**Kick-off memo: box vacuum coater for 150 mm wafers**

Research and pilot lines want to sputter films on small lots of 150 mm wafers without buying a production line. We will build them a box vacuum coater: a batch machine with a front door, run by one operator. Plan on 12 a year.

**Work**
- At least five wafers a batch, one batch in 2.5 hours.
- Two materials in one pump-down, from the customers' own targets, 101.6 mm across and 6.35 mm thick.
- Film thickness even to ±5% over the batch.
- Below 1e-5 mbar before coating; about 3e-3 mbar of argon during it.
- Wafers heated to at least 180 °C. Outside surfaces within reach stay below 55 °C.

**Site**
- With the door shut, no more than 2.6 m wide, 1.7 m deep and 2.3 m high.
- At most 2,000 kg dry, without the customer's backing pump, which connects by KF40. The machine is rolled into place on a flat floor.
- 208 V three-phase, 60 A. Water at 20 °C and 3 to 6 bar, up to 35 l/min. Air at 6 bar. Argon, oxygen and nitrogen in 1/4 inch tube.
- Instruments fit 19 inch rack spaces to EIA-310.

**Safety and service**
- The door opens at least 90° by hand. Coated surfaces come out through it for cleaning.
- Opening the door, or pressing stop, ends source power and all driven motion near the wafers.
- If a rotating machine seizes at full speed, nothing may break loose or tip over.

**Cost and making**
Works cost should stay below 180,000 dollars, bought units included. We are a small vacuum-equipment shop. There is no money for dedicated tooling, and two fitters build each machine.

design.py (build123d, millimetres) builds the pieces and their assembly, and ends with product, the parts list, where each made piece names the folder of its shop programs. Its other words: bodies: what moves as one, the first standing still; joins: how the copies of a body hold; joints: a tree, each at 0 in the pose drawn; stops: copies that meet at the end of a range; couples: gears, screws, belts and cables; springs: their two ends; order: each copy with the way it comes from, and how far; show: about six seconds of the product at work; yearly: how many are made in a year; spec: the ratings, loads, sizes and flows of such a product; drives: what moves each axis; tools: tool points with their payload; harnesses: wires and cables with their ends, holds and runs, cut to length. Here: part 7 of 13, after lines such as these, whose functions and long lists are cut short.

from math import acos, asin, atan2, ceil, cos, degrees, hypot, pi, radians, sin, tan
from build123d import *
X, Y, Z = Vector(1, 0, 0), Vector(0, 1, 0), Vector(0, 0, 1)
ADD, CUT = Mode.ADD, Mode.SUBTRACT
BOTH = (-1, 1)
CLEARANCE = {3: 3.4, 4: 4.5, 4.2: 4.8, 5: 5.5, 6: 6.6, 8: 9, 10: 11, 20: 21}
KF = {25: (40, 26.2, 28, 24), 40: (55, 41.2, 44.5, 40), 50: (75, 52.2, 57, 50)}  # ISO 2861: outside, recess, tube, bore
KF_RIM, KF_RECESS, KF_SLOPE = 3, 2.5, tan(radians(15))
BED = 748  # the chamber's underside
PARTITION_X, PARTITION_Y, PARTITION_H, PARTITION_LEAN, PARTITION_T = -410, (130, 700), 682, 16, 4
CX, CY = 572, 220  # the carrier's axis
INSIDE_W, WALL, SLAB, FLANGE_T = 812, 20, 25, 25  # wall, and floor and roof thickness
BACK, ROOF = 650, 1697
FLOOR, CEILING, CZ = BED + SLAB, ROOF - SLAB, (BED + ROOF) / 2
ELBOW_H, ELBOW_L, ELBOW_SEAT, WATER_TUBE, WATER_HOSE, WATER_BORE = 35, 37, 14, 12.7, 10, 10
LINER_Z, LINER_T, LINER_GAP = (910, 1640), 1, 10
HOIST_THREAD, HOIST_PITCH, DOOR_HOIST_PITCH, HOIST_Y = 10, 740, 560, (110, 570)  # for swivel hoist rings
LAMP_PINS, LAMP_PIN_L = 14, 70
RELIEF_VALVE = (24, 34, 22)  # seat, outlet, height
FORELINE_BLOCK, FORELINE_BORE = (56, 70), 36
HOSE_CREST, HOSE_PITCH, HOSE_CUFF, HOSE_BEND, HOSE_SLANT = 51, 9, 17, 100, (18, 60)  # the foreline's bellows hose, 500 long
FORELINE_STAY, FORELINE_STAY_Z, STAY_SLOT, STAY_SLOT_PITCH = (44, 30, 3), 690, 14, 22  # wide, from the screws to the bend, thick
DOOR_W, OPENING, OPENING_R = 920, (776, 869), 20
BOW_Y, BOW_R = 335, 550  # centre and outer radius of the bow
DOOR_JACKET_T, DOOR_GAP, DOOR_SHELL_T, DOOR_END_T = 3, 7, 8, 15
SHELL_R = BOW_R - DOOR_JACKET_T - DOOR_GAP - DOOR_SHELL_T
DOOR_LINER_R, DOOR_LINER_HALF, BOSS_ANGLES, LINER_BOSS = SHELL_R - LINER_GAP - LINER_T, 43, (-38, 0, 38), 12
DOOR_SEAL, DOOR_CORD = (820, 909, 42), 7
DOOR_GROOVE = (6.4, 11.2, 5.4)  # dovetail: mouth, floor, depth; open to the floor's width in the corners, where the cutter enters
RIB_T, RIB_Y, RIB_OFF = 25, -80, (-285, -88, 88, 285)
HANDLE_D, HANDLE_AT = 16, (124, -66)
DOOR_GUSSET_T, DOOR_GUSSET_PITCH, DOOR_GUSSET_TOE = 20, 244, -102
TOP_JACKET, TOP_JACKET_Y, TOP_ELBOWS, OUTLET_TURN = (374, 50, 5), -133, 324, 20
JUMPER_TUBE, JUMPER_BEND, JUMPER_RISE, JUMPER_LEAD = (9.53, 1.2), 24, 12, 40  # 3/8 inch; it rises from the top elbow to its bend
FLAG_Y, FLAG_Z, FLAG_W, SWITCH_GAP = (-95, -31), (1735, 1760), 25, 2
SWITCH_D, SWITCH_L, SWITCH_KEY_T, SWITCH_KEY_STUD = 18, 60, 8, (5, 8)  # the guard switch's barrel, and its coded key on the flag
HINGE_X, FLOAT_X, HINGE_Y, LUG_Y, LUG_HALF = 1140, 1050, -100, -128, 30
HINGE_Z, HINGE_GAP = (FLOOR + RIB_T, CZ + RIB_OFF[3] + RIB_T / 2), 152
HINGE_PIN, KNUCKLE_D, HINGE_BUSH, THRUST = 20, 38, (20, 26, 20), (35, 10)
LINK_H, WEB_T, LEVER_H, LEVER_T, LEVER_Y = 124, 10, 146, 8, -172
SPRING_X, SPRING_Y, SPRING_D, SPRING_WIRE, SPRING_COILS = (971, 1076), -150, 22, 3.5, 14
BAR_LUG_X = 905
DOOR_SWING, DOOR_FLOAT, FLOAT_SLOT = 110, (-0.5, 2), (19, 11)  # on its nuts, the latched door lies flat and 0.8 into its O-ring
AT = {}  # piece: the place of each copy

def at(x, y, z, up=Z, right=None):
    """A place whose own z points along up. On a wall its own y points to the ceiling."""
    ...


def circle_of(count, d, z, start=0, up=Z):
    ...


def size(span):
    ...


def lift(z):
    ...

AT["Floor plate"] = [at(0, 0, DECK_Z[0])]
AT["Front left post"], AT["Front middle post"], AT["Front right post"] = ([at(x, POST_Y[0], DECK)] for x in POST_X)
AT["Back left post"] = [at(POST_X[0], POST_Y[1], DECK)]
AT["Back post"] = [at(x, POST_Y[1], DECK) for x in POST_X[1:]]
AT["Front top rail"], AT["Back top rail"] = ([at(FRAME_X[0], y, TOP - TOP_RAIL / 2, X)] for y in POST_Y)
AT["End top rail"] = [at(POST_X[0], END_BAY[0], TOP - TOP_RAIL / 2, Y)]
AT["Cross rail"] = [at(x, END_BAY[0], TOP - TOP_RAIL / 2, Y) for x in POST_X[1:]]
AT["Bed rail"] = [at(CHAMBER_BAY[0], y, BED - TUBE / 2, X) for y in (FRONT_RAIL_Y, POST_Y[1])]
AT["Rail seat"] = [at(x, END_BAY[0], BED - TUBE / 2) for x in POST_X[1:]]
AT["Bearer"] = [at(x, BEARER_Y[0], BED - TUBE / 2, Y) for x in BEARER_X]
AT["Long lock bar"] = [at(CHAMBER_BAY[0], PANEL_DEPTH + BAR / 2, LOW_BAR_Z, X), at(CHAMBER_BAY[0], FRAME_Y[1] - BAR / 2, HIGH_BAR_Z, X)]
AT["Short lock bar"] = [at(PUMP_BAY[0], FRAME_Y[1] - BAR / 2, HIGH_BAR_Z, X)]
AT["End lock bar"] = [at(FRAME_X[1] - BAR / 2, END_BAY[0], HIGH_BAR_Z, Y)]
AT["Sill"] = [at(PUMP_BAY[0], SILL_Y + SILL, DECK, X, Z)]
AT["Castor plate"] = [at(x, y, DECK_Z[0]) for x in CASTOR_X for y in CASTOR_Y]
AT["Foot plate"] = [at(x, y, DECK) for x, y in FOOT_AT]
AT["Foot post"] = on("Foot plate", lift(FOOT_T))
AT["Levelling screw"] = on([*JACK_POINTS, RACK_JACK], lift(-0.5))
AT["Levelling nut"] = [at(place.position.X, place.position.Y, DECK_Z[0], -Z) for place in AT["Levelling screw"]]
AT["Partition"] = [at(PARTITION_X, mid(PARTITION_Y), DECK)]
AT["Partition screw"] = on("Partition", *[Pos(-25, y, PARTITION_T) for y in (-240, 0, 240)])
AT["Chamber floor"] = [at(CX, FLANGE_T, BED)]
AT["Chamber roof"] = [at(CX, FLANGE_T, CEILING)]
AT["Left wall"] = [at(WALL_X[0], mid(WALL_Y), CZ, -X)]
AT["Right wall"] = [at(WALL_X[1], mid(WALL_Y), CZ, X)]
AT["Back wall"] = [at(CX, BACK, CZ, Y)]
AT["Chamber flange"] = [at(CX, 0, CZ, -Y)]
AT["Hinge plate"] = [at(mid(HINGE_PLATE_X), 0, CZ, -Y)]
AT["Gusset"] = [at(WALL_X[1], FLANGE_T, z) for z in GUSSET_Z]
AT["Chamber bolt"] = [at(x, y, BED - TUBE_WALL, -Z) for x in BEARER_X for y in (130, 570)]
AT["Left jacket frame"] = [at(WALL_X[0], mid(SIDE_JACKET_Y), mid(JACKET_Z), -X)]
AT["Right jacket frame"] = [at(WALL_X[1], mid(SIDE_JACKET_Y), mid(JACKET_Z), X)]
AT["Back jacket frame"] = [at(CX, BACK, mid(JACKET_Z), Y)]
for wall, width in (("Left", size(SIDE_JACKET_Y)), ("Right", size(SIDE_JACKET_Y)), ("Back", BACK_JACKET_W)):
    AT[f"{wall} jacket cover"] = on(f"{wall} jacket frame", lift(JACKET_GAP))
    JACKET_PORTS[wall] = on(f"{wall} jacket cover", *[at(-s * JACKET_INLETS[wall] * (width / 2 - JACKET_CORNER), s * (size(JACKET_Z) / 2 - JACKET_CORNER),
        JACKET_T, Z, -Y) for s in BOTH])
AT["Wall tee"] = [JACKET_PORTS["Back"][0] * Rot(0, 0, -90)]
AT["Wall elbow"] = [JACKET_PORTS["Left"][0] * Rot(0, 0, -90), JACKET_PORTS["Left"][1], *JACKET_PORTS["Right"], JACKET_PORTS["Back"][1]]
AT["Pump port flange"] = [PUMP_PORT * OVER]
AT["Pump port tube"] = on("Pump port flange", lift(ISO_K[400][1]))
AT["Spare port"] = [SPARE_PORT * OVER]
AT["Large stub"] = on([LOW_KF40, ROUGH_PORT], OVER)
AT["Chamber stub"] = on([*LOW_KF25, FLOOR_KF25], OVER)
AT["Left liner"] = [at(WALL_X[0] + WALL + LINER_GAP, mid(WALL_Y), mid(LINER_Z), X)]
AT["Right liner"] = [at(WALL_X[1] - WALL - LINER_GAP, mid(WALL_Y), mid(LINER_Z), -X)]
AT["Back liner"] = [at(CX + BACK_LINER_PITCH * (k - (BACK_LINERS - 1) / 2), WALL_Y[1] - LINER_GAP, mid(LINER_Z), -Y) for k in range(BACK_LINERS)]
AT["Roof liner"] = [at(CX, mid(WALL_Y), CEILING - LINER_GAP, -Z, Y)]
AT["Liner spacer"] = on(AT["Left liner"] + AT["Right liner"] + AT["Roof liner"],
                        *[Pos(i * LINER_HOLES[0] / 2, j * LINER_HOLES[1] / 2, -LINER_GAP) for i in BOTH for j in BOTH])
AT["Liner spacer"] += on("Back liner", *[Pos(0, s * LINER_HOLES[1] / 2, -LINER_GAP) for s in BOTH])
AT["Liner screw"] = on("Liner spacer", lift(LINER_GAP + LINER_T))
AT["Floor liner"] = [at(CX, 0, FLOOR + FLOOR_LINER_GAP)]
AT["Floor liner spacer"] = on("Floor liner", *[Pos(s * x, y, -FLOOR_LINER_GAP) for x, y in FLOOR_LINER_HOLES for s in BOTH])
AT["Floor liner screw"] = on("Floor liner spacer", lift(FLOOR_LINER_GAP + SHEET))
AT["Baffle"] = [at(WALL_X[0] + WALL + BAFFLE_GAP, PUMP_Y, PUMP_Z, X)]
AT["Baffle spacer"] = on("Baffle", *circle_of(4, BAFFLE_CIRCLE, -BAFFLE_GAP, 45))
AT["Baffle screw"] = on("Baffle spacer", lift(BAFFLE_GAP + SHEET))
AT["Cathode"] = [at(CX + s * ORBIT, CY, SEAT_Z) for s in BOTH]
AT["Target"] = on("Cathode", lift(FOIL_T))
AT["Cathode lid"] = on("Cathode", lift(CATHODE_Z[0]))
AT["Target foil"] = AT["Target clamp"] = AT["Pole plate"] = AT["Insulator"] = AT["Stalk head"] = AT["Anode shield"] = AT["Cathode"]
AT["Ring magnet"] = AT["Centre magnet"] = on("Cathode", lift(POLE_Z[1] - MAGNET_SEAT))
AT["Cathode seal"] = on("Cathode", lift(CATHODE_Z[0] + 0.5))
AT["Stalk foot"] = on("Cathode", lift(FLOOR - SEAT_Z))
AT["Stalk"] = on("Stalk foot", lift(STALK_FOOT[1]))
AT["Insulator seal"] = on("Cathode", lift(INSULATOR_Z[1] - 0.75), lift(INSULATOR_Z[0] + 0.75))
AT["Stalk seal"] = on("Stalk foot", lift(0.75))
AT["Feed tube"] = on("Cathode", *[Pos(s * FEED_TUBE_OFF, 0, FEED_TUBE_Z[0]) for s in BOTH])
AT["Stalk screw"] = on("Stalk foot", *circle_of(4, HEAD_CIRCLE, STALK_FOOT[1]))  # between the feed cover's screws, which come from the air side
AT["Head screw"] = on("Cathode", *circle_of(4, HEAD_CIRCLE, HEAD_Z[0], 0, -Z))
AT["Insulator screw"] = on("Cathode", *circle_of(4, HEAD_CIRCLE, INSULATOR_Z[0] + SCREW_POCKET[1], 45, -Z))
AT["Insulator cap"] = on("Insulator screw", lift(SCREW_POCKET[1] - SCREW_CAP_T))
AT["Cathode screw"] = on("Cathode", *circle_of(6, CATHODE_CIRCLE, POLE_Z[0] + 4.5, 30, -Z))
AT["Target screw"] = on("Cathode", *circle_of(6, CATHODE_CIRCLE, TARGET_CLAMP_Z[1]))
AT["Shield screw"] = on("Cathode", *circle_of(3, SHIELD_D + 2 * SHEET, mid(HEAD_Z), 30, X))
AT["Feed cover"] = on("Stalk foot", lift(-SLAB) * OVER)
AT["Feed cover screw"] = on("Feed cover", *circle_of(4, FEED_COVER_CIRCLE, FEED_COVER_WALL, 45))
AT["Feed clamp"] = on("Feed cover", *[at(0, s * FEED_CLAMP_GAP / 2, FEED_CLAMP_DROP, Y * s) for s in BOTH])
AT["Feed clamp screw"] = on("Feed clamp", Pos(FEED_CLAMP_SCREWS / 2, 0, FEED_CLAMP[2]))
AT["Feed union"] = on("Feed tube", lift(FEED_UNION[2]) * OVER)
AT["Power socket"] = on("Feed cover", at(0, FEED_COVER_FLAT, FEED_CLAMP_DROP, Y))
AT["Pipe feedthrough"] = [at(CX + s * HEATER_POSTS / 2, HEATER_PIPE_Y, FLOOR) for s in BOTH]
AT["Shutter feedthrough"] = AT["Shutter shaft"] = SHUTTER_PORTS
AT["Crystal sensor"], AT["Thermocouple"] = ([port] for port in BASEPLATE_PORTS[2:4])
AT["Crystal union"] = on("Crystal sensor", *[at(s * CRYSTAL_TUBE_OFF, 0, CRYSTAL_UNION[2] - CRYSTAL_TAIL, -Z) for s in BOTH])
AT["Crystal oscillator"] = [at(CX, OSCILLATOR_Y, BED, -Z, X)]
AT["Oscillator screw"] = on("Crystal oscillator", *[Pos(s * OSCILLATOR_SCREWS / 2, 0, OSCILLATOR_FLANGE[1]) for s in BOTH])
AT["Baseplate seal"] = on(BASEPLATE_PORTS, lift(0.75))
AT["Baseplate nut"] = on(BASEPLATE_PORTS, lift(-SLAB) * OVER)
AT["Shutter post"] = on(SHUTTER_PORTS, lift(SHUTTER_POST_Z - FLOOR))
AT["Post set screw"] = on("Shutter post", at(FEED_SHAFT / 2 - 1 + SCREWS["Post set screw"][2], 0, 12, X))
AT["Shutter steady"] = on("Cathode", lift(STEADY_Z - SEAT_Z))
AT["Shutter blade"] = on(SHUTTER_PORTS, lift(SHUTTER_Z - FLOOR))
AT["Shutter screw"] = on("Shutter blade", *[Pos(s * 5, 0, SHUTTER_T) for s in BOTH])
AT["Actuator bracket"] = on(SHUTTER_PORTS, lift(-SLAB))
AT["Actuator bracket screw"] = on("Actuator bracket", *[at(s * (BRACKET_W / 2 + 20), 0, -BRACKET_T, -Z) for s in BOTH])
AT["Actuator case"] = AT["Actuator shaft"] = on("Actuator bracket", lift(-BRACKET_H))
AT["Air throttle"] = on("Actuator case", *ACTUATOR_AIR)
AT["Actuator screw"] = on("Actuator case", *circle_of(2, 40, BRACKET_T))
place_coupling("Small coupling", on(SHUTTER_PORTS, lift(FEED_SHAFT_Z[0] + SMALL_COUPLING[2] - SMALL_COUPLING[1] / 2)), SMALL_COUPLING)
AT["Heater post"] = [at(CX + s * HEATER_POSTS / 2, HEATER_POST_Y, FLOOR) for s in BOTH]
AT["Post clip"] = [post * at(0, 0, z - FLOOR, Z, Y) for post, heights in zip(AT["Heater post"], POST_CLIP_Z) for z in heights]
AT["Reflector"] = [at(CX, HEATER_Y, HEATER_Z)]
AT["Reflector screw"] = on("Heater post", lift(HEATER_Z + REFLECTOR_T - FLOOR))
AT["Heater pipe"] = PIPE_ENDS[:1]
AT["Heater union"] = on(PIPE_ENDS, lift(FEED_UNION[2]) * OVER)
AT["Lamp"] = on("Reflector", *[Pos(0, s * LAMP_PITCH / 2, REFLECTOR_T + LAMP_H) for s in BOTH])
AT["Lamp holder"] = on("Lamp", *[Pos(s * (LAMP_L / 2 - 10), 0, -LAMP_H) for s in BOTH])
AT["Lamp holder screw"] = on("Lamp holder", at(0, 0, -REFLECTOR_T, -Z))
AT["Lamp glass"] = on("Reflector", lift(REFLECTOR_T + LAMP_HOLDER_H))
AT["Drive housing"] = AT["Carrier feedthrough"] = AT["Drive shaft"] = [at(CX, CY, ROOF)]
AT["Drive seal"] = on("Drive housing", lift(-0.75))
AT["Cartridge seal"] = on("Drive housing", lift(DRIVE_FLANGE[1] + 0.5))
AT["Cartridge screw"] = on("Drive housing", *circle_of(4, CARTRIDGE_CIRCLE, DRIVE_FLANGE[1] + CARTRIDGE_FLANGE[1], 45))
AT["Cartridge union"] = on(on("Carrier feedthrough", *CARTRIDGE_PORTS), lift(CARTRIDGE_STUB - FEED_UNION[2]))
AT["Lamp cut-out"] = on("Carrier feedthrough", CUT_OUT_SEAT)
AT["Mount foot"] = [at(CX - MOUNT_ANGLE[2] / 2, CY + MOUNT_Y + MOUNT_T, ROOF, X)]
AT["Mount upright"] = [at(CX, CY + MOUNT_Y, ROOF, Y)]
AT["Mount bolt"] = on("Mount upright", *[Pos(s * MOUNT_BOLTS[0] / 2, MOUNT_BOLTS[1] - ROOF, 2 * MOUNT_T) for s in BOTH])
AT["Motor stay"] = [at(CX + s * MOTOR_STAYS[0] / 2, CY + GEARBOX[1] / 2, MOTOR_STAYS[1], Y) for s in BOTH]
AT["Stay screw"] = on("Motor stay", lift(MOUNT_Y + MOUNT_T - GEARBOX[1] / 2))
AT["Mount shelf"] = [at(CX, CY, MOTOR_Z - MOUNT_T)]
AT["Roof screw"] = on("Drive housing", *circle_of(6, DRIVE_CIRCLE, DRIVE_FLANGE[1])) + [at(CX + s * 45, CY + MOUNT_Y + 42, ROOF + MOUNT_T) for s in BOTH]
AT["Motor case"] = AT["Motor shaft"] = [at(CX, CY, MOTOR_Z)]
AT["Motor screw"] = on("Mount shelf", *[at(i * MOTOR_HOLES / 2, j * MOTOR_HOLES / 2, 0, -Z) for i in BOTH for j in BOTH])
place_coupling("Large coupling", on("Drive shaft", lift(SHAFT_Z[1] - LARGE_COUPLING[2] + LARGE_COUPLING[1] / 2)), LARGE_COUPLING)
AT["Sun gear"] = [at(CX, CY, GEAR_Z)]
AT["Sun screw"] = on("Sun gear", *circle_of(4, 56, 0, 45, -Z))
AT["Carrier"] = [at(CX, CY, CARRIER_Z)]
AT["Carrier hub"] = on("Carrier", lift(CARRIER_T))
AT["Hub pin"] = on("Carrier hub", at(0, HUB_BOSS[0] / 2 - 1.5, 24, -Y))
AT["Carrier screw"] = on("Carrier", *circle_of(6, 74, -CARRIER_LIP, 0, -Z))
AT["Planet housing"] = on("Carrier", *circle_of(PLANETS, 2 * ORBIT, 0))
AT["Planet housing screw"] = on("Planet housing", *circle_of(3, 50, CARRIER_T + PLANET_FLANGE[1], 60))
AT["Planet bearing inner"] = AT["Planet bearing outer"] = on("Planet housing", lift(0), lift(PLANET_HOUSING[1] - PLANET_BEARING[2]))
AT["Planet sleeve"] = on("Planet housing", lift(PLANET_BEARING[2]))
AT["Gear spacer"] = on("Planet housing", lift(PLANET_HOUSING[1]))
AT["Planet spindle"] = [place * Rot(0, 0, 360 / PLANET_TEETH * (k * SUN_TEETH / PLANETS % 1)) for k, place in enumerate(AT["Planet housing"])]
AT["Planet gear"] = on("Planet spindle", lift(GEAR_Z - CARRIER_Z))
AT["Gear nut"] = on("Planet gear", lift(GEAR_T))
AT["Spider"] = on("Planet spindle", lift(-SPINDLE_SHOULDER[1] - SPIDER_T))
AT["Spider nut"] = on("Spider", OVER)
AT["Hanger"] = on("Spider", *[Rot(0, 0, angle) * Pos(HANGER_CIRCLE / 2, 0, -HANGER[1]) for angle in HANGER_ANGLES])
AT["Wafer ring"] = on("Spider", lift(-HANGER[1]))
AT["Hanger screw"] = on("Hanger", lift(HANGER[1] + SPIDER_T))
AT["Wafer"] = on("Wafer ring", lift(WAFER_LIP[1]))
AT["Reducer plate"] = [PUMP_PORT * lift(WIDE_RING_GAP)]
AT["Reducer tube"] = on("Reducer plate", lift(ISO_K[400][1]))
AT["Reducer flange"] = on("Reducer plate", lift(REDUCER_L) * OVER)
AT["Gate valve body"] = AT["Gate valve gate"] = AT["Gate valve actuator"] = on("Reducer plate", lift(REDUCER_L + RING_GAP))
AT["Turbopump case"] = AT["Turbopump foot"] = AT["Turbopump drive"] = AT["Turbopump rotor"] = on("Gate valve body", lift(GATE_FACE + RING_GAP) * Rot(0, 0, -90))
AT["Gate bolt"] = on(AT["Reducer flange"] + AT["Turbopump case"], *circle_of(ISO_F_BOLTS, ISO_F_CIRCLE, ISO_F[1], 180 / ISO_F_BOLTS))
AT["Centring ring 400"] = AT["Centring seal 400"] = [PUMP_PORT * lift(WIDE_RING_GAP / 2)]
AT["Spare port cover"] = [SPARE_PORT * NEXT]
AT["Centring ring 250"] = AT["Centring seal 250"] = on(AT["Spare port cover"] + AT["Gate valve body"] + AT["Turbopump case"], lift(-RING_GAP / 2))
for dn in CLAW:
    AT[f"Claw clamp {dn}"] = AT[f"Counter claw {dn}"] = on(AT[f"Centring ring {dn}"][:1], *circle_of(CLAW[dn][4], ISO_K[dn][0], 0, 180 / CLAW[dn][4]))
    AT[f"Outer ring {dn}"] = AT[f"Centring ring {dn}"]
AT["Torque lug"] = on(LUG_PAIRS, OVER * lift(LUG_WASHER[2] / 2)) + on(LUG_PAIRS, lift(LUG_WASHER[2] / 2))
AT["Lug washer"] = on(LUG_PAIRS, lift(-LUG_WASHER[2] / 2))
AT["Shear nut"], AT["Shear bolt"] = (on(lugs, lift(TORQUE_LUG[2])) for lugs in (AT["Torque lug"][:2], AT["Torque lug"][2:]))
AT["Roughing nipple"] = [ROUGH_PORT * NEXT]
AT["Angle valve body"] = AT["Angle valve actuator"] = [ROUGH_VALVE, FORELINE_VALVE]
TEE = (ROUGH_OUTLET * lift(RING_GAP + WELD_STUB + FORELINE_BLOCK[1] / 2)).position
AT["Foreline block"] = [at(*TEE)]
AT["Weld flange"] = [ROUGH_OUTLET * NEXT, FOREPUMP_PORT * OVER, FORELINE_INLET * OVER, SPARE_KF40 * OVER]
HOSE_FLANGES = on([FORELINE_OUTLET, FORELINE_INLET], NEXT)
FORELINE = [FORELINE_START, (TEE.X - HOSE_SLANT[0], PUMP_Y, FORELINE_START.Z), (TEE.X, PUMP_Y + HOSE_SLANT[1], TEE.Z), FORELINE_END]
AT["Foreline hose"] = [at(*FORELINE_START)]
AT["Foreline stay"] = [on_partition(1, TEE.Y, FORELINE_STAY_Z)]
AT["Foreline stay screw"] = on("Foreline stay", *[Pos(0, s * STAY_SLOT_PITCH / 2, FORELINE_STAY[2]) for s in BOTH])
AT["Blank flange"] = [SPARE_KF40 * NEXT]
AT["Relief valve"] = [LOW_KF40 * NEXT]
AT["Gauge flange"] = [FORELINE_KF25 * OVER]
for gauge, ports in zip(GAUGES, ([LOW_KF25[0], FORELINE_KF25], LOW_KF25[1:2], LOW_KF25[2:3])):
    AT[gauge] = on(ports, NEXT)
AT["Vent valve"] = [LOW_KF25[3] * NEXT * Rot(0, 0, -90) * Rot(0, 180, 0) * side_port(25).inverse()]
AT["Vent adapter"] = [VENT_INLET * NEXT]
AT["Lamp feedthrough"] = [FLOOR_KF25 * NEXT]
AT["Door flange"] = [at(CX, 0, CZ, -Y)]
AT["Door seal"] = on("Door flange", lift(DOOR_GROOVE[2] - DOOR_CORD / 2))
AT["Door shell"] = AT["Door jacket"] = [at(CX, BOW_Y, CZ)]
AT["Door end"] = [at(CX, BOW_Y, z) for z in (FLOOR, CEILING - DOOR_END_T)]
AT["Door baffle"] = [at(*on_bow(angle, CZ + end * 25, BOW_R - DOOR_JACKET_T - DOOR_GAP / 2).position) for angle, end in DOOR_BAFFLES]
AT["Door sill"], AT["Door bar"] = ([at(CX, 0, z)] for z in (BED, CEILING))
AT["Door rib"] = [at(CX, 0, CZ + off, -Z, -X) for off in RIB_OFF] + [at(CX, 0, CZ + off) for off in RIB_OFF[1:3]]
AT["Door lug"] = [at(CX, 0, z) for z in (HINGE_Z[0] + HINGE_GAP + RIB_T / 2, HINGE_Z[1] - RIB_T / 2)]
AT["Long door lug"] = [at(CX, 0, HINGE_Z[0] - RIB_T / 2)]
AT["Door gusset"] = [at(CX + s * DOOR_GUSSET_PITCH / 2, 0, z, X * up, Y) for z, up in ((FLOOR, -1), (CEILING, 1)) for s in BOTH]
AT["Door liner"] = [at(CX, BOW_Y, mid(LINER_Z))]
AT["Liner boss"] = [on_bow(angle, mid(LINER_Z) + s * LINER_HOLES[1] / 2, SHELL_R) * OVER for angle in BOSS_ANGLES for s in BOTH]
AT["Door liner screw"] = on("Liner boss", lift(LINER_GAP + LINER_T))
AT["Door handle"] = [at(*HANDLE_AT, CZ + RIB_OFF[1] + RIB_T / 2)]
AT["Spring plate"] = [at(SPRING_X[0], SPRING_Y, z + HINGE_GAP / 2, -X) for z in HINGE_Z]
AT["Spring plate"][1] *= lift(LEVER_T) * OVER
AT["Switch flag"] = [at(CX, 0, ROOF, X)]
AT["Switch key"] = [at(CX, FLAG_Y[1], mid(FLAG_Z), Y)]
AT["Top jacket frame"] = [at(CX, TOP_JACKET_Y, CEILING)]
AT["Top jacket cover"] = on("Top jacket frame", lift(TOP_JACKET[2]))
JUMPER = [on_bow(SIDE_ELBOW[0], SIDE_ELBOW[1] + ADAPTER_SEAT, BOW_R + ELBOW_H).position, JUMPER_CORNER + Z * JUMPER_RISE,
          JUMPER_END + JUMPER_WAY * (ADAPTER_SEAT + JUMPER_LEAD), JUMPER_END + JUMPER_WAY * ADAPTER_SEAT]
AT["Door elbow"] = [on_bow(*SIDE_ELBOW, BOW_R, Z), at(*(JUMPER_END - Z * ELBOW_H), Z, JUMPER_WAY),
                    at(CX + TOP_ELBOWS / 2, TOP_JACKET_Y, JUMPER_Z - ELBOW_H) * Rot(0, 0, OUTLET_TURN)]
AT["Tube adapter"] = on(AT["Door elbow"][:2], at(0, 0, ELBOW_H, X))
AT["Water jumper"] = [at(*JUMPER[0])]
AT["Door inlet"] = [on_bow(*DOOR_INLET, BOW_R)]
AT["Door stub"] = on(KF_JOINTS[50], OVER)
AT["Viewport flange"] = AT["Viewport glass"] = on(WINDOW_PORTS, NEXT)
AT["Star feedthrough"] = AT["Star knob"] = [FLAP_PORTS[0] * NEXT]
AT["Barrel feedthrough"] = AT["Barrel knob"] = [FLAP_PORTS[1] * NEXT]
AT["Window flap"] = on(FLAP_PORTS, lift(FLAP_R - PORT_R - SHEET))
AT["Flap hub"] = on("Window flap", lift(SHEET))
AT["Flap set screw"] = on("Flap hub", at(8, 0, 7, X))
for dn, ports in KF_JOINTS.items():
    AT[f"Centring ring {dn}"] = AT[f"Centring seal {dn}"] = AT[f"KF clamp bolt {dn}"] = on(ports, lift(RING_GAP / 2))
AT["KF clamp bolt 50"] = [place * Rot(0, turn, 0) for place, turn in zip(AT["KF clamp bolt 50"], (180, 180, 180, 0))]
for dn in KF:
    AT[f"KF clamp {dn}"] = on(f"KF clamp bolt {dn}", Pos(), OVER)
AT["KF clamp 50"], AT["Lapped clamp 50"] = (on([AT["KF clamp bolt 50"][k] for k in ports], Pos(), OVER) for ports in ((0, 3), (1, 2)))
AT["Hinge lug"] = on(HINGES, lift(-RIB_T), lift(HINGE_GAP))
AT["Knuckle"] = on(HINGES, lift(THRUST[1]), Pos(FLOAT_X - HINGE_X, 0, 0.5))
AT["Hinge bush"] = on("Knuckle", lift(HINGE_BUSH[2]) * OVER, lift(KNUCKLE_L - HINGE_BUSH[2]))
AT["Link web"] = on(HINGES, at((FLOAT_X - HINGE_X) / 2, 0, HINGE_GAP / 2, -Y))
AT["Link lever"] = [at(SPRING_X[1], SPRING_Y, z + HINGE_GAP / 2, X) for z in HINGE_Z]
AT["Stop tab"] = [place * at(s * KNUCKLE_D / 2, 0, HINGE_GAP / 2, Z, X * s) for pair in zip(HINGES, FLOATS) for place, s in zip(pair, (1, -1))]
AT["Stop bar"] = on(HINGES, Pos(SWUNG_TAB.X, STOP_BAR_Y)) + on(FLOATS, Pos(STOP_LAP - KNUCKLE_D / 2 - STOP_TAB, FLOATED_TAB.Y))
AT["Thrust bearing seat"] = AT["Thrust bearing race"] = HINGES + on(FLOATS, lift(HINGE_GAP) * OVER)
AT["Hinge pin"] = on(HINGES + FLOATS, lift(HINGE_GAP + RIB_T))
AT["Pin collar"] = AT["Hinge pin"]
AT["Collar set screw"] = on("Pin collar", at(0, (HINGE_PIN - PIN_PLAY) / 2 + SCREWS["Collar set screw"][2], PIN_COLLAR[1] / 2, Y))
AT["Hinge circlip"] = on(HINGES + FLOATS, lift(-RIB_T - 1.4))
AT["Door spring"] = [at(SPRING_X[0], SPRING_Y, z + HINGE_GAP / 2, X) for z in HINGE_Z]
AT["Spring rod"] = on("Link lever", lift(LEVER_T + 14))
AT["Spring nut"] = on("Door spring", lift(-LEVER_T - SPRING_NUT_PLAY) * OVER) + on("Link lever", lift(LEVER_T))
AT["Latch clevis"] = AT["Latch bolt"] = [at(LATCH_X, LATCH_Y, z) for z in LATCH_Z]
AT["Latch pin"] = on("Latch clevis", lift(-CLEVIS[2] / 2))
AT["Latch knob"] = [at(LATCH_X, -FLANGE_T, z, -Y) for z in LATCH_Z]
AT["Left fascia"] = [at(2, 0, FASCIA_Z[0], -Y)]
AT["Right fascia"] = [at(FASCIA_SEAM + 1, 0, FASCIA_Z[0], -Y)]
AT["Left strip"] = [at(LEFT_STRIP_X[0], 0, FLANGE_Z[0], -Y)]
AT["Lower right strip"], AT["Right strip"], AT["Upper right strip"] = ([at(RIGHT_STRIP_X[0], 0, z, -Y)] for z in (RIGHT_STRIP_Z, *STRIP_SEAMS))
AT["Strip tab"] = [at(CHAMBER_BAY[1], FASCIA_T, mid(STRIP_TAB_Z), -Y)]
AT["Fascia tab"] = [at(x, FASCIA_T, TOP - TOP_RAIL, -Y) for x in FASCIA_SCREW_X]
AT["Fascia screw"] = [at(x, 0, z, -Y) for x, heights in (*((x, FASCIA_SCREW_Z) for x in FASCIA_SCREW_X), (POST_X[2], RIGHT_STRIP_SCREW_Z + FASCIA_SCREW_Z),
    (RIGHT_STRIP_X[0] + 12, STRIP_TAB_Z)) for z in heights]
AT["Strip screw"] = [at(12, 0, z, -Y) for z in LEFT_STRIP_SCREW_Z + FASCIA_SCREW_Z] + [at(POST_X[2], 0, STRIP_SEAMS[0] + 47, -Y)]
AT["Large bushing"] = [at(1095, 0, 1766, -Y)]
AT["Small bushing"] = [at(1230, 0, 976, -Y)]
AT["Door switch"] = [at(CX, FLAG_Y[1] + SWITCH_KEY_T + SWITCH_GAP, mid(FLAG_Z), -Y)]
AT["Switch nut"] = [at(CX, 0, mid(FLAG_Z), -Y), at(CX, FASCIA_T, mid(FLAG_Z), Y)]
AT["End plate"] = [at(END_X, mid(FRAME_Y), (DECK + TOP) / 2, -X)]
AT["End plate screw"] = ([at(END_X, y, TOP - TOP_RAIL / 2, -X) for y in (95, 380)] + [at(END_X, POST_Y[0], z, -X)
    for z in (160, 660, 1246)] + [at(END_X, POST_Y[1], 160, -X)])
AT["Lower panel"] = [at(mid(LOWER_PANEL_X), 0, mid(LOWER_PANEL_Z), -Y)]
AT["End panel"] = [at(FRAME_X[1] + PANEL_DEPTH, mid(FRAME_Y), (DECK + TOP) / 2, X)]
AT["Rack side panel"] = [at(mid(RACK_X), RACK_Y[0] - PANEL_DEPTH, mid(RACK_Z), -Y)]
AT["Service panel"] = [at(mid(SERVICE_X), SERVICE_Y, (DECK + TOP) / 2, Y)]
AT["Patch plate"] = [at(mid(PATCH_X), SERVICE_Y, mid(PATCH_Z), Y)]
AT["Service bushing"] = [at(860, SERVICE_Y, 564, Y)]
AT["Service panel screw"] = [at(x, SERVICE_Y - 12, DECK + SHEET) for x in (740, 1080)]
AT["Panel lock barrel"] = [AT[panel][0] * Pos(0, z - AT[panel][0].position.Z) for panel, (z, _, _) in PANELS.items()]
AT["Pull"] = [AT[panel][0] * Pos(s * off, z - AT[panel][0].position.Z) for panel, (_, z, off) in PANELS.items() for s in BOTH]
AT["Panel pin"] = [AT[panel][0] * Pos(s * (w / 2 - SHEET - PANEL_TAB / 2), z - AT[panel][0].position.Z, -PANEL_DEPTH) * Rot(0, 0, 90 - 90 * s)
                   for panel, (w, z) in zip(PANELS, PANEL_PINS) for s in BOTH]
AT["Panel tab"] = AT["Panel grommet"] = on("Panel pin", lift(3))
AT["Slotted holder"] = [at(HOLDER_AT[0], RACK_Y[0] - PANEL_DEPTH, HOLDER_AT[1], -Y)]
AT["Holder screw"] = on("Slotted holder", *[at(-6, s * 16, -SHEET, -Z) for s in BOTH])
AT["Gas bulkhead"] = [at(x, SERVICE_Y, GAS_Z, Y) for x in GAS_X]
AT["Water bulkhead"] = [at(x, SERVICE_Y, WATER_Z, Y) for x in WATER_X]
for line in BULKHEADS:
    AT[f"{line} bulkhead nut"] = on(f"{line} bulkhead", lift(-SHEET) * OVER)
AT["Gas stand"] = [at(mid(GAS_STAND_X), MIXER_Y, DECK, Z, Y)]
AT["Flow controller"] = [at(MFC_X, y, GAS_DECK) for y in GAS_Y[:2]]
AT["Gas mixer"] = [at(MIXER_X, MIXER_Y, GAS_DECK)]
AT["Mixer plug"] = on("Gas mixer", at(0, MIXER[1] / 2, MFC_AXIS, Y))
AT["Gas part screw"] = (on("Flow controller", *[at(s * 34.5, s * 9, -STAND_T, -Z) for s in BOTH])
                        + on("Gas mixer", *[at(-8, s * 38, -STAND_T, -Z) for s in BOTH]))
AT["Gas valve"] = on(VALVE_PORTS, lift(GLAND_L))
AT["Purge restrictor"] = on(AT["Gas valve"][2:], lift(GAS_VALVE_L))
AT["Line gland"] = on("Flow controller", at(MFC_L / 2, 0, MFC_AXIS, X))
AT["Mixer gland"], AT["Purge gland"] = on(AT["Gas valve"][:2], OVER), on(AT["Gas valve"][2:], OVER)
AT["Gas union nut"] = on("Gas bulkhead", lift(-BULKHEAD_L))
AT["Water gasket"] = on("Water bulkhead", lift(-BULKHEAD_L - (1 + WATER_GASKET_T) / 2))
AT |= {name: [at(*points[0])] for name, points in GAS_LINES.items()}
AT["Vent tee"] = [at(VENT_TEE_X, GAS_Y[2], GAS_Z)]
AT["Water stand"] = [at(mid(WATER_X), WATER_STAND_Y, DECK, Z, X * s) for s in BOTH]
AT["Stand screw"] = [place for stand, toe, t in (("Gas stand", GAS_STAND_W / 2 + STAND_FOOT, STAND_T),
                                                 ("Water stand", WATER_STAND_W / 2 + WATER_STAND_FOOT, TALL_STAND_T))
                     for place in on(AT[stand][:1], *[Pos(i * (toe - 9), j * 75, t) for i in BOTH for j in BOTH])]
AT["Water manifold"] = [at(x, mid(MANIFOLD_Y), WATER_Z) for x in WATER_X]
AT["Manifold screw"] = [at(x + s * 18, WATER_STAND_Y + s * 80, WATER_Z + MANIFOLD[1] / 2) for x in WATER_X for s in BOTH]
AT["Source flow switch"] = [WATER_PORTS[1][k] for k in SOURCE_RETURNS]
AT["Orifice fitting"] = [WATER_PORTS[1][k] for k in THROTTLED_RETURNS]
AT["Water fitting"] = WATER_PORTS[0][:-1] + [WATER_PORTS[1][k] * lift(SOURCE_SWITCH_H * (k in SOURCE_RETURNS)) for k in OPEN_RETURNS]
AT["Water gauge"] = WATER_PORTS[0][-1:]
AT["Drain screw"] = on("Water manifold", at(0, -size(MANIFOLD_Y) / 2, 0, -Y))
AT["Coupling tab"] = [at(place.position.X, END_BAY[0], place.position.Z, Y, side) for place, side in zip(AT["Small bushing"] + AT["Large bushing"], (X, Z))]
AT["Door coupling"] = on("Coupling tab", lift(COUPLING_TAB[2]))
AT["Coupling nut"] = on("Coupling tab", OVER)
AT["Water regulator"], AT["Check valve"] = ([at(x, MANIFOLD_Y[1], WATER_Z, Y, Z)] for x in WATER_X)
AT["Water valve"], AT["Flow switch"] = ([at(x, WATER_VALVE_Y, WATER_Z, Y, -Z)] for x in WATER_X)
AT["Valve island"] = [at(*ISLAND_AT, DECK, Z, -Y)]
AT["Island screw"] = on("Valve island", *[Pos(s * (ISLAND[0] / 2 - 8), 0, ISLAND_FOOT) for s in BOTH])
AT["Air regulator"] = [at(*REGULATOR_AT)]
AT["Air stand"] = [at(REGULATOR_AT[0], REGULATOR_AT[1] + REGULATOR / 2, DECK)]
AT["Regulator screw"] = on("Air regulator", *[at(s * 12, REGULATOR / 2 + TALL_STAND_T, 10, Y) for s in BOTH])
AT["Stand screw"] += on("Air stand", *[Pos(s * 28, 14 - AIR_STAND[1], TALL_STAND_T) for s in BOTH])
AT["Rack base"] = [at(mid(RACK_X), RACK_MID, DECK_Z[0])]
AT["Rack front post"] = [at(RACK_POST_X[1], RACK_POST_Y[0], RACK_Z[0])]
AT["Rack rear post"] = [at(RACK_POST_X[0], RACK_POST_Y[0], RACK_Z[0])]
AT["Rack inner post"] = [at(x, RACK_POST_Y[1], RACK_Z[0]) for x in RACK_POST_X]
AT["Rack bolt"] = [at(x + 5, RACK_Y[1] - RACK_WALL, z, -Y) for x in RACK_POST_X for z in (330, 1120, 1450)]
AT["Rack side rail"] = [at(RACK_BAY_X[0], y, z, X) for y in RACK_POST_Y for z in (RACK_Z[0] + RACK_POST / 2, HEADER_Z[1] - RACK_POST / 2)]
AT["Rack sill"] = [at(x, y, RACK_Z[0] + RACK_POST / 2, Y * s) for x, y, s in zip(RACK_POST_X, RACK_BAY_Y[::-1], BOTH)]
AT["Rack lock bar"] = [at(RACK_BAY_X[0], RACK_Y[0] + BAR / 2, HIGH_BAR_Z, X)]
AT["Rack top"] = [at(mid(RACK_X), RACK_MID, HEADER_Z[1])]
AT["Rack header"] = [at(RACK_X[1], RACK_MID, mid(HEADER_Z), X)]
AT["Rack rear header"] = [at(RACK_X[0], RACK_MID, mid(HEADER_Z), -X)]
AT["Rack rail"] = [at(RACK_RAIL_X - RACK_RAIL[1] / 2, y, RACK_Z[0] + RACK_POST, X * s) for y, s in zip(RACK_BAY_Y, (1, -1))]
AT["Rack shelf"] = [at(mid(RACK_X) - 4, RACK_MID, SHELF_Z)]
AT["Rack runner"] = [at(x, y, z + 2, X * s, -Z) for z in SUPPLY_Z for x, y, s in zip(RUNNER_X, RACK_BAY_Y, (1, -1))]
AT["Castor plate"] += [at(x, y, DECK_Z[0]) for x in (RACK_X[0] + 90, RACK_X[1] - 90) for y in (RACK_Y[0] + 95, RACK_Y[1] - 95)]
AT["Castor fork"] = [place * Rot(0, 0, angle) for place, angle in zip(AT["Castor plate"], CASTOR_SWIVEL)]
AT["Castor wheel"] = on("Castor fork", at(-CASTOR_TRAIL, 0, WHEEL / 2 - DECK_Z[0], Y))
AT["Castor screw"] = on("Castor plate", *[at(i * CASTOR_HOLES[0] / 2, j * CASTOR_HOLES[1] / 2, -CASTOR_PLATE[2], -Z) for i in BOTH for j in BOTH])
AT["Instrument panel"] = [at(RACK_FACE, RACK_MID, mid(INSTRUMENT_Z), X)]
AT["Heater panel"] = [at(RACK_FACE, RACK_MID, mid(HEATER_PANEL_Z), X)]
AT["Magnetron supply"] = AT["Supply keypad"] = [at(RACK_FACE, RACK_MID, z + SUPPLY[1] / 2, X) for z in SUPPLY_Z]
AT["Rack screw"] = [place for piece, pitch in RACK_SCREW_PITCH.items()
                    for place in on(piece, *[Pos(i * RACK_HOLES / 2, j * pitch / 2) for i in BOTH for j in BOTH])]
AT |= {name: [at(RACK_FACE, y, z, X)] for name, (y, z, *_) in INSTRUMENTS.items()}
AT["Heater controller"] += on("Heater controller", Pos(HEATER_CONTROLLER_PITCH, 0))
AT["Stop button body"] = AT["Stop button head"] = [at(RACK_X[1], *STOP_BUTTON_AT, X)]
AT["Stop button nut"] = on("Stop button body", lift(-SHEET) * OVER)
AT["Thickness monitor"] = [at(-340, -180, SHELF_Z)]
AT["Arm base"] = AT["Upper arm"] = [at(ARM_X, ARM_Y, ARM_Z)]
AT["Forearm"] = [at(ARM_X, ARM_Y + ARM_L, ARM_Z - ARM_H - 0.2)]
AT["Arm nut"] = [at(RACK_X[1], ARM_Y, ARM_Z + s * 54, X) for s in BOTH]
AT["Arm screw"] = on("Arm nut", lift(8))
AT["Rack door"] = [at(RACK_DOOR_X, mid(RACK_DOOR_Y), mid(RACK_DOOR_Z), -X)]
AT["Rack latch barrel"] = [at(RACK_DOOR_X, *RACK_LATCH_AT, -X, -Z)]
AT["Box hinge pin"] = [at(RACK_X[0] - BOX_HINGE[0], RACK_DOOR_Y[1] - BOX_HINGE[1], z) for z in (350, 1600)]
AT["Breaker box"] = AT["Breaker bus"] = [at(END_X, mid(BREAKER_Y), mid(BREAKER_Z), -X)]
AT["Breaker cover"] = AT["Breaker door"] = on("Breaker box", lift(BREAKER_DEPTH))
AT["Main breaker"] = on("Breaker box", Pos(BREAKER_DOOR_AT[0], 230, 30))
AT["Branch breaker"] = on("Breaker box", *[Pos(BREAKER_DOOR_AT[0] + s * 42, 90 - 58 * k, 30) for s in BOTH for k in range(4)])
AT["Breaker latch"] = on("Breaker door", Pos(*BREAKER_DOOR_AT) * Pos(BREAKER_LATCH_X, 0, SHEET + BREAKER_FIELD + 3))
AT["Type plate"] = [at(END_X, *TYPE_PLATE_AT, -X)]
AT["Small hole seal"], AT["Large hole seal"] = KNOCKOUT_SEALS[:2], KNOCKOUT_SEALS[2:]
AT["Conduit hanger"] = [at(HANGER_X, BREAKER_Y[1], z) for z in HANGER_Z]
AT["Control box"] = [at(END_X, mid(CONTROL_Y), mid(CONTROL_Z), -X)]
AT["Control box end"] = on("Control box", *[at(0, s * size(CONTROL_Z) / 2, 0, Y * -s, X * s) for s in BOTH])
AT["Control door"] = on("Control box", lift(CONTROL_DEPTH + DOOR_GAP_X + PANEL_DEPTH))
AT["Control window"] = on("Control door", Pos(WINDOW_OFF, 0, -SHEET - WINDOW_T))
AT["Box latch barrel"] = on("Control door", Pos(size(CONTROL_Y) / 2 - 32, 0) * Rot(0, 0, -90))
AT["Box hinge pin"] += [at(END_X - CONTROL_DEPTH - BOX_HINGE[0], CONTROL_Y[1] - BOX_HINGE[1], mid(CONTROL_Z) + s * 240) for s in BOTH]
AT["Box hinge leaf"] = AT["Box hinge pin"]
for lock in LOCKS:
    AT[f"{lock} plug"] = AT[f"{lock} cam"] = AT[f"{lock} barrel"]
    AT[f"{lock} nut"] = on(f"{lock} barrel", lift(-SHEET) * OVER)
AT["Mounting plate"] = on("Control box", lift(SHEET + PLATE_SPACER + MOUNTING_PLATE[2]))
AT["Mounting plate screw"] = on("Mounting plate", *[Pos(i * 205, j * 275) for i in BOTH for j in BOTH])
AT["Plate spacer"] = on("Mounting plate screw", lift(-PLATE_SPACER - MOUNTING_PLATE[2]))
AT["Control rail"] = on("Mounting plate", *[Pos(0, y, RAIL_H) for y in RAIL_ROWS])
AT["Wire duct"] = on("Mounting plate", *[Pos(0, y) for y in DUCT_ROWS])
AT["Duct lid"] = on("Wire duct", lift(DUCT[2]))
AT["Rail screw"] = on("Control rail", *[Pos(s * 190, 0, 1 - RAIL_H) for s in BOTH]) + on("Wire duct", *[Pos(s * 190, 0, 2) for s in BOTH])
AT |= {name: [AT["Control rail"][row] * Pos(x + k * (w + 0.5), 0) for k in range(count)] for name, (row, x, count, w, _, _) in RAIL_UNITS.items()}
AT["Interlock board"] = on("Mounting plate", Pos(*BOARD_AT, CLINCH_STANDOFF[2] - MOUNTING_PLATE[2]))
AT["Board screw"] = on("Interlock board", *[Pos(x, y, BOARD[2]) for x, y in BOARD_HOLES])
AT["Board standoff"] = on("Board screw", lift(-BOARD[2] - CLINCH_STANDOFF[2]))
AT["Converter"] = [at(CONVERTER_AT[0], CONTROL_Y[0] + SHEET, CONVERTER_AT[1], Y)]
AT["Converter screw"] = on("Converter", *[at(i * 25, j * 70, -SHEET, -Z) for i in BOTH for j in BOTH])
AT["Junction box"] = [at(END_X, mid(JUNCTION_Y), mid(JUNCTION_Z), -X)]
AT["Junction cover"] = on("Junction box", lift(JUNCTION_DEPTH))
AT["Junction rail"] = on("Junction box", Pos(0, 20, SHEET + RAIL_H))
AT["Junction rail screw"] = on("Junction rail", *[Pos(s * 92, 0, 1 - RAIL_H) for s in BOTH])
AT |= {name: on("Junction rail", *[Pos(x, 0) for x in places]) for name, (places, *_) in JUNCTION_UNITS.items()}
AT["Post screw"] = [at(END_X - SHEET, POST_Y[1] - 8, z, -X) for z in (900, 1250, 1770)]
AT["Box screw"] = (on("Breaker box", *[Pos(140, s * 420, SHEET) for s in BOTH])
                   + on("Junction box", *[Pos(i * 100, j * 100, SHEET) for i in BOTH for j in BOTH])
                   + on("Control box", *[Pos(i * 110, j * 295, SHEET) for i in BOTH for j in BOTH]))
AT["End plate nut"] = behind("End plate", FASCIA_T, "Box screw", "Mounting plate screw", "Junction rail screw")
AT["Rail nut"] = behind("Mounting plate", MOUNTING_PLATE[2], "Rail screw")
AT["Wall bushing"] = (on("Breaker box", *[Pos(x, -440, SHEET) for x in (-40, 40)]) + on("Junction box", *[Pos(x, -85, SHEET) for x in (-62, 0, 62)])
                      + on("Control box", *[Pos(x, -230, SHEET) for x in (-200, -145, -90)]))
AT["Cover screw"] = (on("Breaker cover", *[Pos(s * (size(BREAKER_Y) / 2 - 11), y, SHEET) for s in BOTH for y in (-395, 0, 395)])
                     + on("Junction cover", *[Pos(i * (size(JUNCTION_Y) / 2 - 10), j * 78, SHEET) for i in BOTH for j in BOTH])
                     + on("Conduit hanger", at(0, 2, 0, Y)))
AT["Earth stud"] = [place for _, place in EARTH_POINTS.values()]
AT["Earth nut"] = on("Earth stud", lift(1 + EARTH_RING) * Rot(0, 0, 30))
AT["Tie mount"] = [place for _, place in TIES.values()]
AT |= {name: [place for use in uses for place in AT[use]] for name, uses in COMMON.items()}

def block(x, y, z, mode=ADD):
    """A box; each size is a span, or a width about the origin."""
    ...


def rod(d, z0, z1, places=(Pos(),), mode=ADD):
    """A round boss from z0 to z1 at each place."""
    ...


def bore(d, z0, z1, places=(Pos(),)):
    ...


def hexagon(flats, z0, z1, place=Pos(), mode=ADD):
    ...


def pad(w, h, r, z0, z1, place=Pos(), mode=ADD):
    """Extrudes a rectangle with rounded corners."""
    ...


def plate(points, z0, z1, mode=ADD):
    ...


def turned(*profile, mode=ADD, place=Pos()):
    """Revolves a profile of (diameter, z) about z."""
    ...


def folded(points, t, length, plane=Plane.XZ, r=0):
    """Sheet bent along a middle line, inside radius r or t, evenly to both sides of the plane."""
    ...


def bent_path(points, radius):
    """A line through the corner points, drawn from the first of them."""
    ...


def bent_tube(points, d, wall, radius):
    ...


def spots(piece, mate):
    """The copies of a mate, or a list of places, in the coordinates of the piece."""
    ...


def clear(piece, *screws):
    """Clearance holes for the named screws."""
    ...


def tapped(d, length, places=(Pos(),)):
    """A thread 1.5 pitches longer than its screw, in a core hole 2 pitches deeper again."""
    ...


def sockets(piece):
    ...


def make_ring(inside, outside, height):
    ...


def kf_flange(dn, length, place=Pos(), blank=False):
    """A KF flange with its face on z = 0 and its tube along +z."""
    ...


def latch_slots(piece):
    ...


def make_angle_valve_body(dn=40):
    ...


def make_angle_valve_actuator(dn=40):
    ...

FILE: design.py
def make_foreline_hose():
    """It takes up the errors of the loop from the chamber through pump and foreline back to the chamber."""
    path, (_, _, tube, inside) = bent_path(FORELINE, HOSE_BEND), KF[40]
    count = int((path.length - 2 * HOSE_CUFF) / HOSE_PITCH)
    crests = [0.5 + (k - (count - 1) / 2) * HOSE_PITCH / path.length for k in range(count)]
    with BuildPart() as hose:
        bent_tube(FORELINE, tube - 1, (tube - inside) / 2 - 1, HOSE_BEND)
        with Locations(*[Plane(path @ along, z_dir=path % along) for along in crests]):
            add(make_ring(tube - 2, HOSE_CREST, HOSE_PITCH / 2).moved(lift(-HOSE_PITCH / 4)))
        for place in spots("Foreline hose", HOSE_FLANGES):
            kf_flange(40, HOSE_CUFF, place)
            bore(KF[40][1], 0, KF_RECESS, [place])
    return hose.part


def make_foreline_stay():
    """Welded to the block, it hands the evacuated hose's pull on to the partition. It is screwed down last, through its slots."""
    (w, rise, t), lean = FORELINE_STAY, radians(PARTITION_LEAN)
    reach = TEE.X - FORELINE_BLOCK[0] / 2 - (AT["Foreline stay"][0] * Pos(rise, 0, t / 2)).position.X
    with BuildPart() as stay:
        folded([(-STAY_SLOT, t / 2), (rise, t / 2), (rise + reach * sin(lean), t / 2 + reach * cos(lean))], t, w)
        with BuildSketch():
            with GridLocations(1, STAY_SLOT_PITCH, 1, 2):
                SlotOverall(STAY_SLOT, CLEARANCE[5])
        extrude(amount=t, mode=CUT)
    return stay.part


def make_blank_flange():
    with BuildPart() as blank:
        kf_flange(40, 4.9, blank=True)
    return blank.part


def make_relief_valve():
    """It keeps the vent gas from pressing up the latched chamber."""
    seat, room, height = RELIEF_VALVE
    with BuildPart() as body:
        kf_flange(40, height, blank=True)
        chamfer(body.edges().sort_by(Axis.Z)[-1], 1.5)
        bore(seat, 0, height)
        bore(room, height / 2, height)
        rod(room - 3, height / 2, height / 2 + 4)  # its disc
        rod(8, height / 2, height - 2)
    return body.part


def gauge_socket(neck, w, height, *_):
    return at(w / 2 + 2, 0, height - 22, X)


def make_gauge(neck, w, height, corner):
    with BuildPart() as gauge:
        kf_flange(25, neck)
        pad(w, w, corner, neck, height)
        pad(12.5, 31, 2, -4, 0, gauge_socket(neck, w, height))
    return gauge.part


def make_vent_valve():
    with BuildPart() as valve:
        add(make_angle_valve_body(25))
        add(make_angle_valve_actuator(25))
    return valve.part


def make_vent_adapter():
    with BuildPart() as adapter:
        kf_flange(25, 12, blank=True)
        hexagon(14, 12, 30)
        bore(4, 0, 30)
        bore(6, 18, 30)
    return adapter.part


def make_lamp_feedthrough():
    with BuildPart() as feedthrough:
        kf_flange(25, 12, blank=True)
        rod(22, 12, 30)
        rod(2.4, -LAMP_PIN_L, 12, circle_of(2, LAMP_PINS, 0))
        rod(6, 7 - LAMP_PIN_L, 12, circle_of(2, LAMP_PINS, 0))  # ceramic sleeves, up through the floor
        sockets("Lamp feedthrough")
    return feedthrough.part


# ======== Door, hinges and latches ========


def dovetail(middle):
    """The seal groove's section about a middle line: across, depth."""
    mouth, floor, depth = DOOR_GROOVE
    return [(middle - mouth / 2, 0), (middle + mouth / 2, 0), (middle + floor / 2, depth), (middle - floor / 2, depth)]


def make_door_flange():
    """A dovetail groove keeps the O-ring in; the swing bolts enter two slots in its left edge. Face and groove are milled on the welded door."""
    (w, h, r), (_, floor, depth) = DOOR_SEAL, DOOR_GROOVE
    with BuildPart() as flange:
        block(DOOR_W, ROOF - BED, (0, FLANGE_T))
        pad(*OPENING, OPENING_R, 0, FLANGE_T, mode=CUT)
        with BuildSketch():
            RectangleRounded(w + floor, h + floor, r + floor / 2)
            RectangleRounded(w - floor, h - floor, r - floor / 2, mode=CUT)
            Rectangle(w - 2 * r, 2 * h, mode=CUT)
            Rectangle(2 * w, h - 2 * r, mode=CUT)
        extrude(amount=depth, mode=CUT)
        for plane, across, length in ((Plane.XZ, w, h), (Plane.YZ, h, w)):
            with BuildSketch(plane):
                for side in BOTH:
                    Polygon(*dovetail(side * across / 2), align=None)
            extrude(amount=length / 2 - r, both=True, mode=CUT)
        latch_slots("Door flange")
    return flange.part


def make_door_seal():
    with BuildSketch() as line:
        RectangleRounded(*DOOR_SEAL)
    path = line.wire()
    with BuildPart() as seal:
        with BuildSketch(Plane(origin=path @ 0, z_dir=path % 0)):
            Circle(DOOR_CORD / 2)
        sweep(path=path)
    return seal.part


def bow_half(r):
    """The angle to each side at which a bow of that radius stands on the door flange."""
    return degrees(acos((BOW_Y + FLANGE_T) / r))


def bow(r, t, height, half=None):
    """Rolled sheet of inside radius r."""
    half = half or bow_half(r)
    with BuildSketch(Plane.XZ.rotated((0, 0, -90 - half))) as strip:
        with Locations((r + t / 2, 0)):
            Rectangle(t, height)
    revolve(strip.sketch, Axis.Z, 2 * half)


def make_door_shell():
    """The bowed vacuum wall."""
    with BuildPart() as shell:
        bow(SHELL_R, DOOR_SHELL_T, CEILING - FLOOR - 2 * DOOR_END_T)
        bore(KF[50][2] + 0.4, 0, 80, spots("Door shell", "Door stub"))
    return shell.part


def make_door_jacket():
    """The brushed outer skin; cooling water runs between it and the shell."""
    with BuildPart() as jacket:
        bow(BOW_R - DOOR_JACKET_T, DOOR_JACKET_T, CEILING - FLOOR)
        bore(KF[50][2] + 0.4, 0, 80, spots("Door jacket", "Door stub"))
        bore(WATER_BORE, -5, 1, spots("Door jacket", AT["Door inlet"] + AT["Door elbow"][:1]))
    return jacket.part


def make_door_liner():
    with BuildPart() as liner:
        bow(DOOR_LINER_R, LINER_T, size(LINER_Z), DOOR_LINER_HALF)
        bore(KF[50][3], 0, 80, spots("Door liner", "Door stub"))
        clear("Door liner", "Door liner screw")
    return liner.part


def make_liner_boss():
    return make_ring(5, LINER_BOSS, LINER_GAP)  # M5


def make_door_end():
    with BuildPart() as end:
        rod(2 * (BOW_R - DOOR_JACKET_T), 0, DOOR_END_T)
        block(2 * BOW_R, (-BOW_Y - FLANGE_T, BOW_R), (0, DOOR_END_T), CUT)
    return end.part


def make_door_baffle():
    """A rod in the water gap, open at one end, that leads the flow up and down."""
    with BuildPart() as baffle:
        Cylinder(DOOR_GAP / 2, CEILING - FLOOR - 2 * DOOR_END_T - 50)
    return baffle.part


def make_door_bar():
    left, step, right = -DOOR_W / 2, BAR_LUG_X - CX, FLOAT_X + LUG_HALF - CX
    with BuildPart() as bar:
        plate([(left, -FLANGE_T), (left, RIB_Y), (step, RIB_Y), (step, LUG_Y), (right, LUG_Y), (right, -FLANGE_T)], 0, RIB_T)
        fillet(bar.edges().filter_by(Axis.Z).sort_by_distance((step, RIB_Y, RIB_T / 2))[0], 8)
        bore(HINGE_PIN, 0, RIB_T, [Pos(FLOAT_X - CX, HINGE_Y)])
        bore(HOIST_THREAD, 0, RIB_T, [Pos(s * DOOR_HOIST_PITCH / 2, RIB_Y + 18) for s in BOTH])
    return bar.part


def make_door_sill():
    with BuildPart() as sill:
        block(DOOR_W, (RIB_Y, -FLANGE_T), (0, RIB_T))
    return sill.part


def make_door_rib():
    with BuildPart() as rib:
        block((DOOR_W / 2 - 96, DOOR_W / 2), (RIB_Y, -FLANGE_T), RIB_T)
        bore(2 * BOW_R, -RIB_T, RIB_T, [Pos(0, BOW_Y)])
    return rib.part


def door_lug(start):
    """A rib that reaches out to the door's own hinge pin."""
    with BuildPart() as lug:
        block((start - CX, FLOAT_X + LUG_HALF - CX), (LUG_Y, -FLANGE_T), RIB_T)
        bore(2 * BOW_R, -RIB_T, RIB_T, [Pos(0, BOW_Y)])
        bore(HINGE_PIN, -RIB_T, RIB_T, [Pos(FLOAT_X - CX, HINGE_Y)])
    return lug.part


def make_door_lug():
    return door_lug(SPRING_X[0])


def make_long_door_lug():
    return door_lug(BAR_LUG_X)


def make_door_gusset():
    """It ties the door's end plate to the bar."""
    with BuildPart() as gusset:
        plate([(DOOR_GUSSET_TOE, 0), (RIB_Y - 5, 0), (RIB_Y, 5), (RIB_Y, RIB_T), (-FLANGE_T, RIB_T), (-FLANGE_T, 2 * RIB_T), (RIB_Y + 10, 2 * RIB_T),
               (DOOR_GUSSET_TOE, 18)], -DOOR_GUSSET_T / 2, DOOR_GUSSET_T / 2)
    return gusset.part


def make_door_handle():
    with BuildPart() as handle:
        rod(HANDLE_D, 0, RIB_OFF[2] - RIB_OFF[1] - RIB_T)
    return handle.part


def make_spring_plate():
    """The spring holds it against the rod's nut, through which the latches draw the hinge side onto the seal; it yields as the vacuum pulls the door home."""
    with BuildPart() as seat:
        block((-98, SPRING_Y - LEVER_Y), (-HINGE_GAP / 2, HINGE_GAP / 2 + RIB_T), (0, LEVER_T))
        with BuildSketch():
            SlotOverall(*FLOAT_SLOT)
        extrude(amount=LEVER_T, mode=CUT)
    return seat.part


def make_door_spring():
    length = size(SPRING_X) - SPRING_WIRE
    with BuildPart() as spring:
        with BuildLine():
            coils = Helix(length / SPRING_COILS, length, (SPRING_D - SPRING_WIRE) / 2, center=(0, 0, SPRING_WIRE / 2))
        with BuildSketch(Plane(origin=coils @ 0, z_dir=coils % 0)):
            Circle(SPRING_WIRE / 2)
        sweep(path=coils, is_frenet=True)
    return spring.part


def make_switch_flag():
    """It holds the coded key before the guard switch in the fascia when the door is shut."""
    (front, back), low, high = FLAG_Y, FLAG_Z[0] - ROOF, FLAG_Z[1] - ROOF
    with BuildPart() as flag:
        plate([(RIB_Y, 0), (RIB_Y + FLAG_W, 0), (RIB_Y + FLAG_W, low), (back, low), (back, high), (front, high), (front, low), (RIB_Y, low)], -FLAG_W / 2,
              FLAG_W / 2)
        fillet([flag.edges().filter_by(Axis.Z).sort_by_distance((y, low, 0))[0] for y in (RIB_Y, RIB_Y + FLAG_W)], 5)
        turned((0, 0), (5, 0), (5, -10), (0, -11.5), mode=CUT, place=at(front, (low + high) / 2, 0, -X))
        tapped(*SWITCH_KEY_STUD, spots("Switch flag", "Switch key"))
    return flag.part


def make_top_jacket_frame():
    w, d, t = TOP_JACKET
    with BuildPart() as frame:
        pad(w, d, 6, 0, t)
        pad(w - 20, d - 20, 4, 0, t, mode=CUT)
    return frame.part


def make_top_jacket_cover():
    with BuildPart() as cover:
        pad(TOP_JACKET[0] - 6, TOP_JACKET[1] - 6, 4, 0, DOOR_JACKET_T)
        bore(WATER_BORE, -DOOR_JACKET_T, 0, spots("Top jacket cover", "Door elbow"))
    return cover.part


def make_water_jumper():
    """It leads the water from the bow's jacket on to the top jacket."""
    with BuildPart() as tube:
        bent_tube(JUMPER, *JUMPER_TUBE, JUMPER_BEND)
    return tube.part
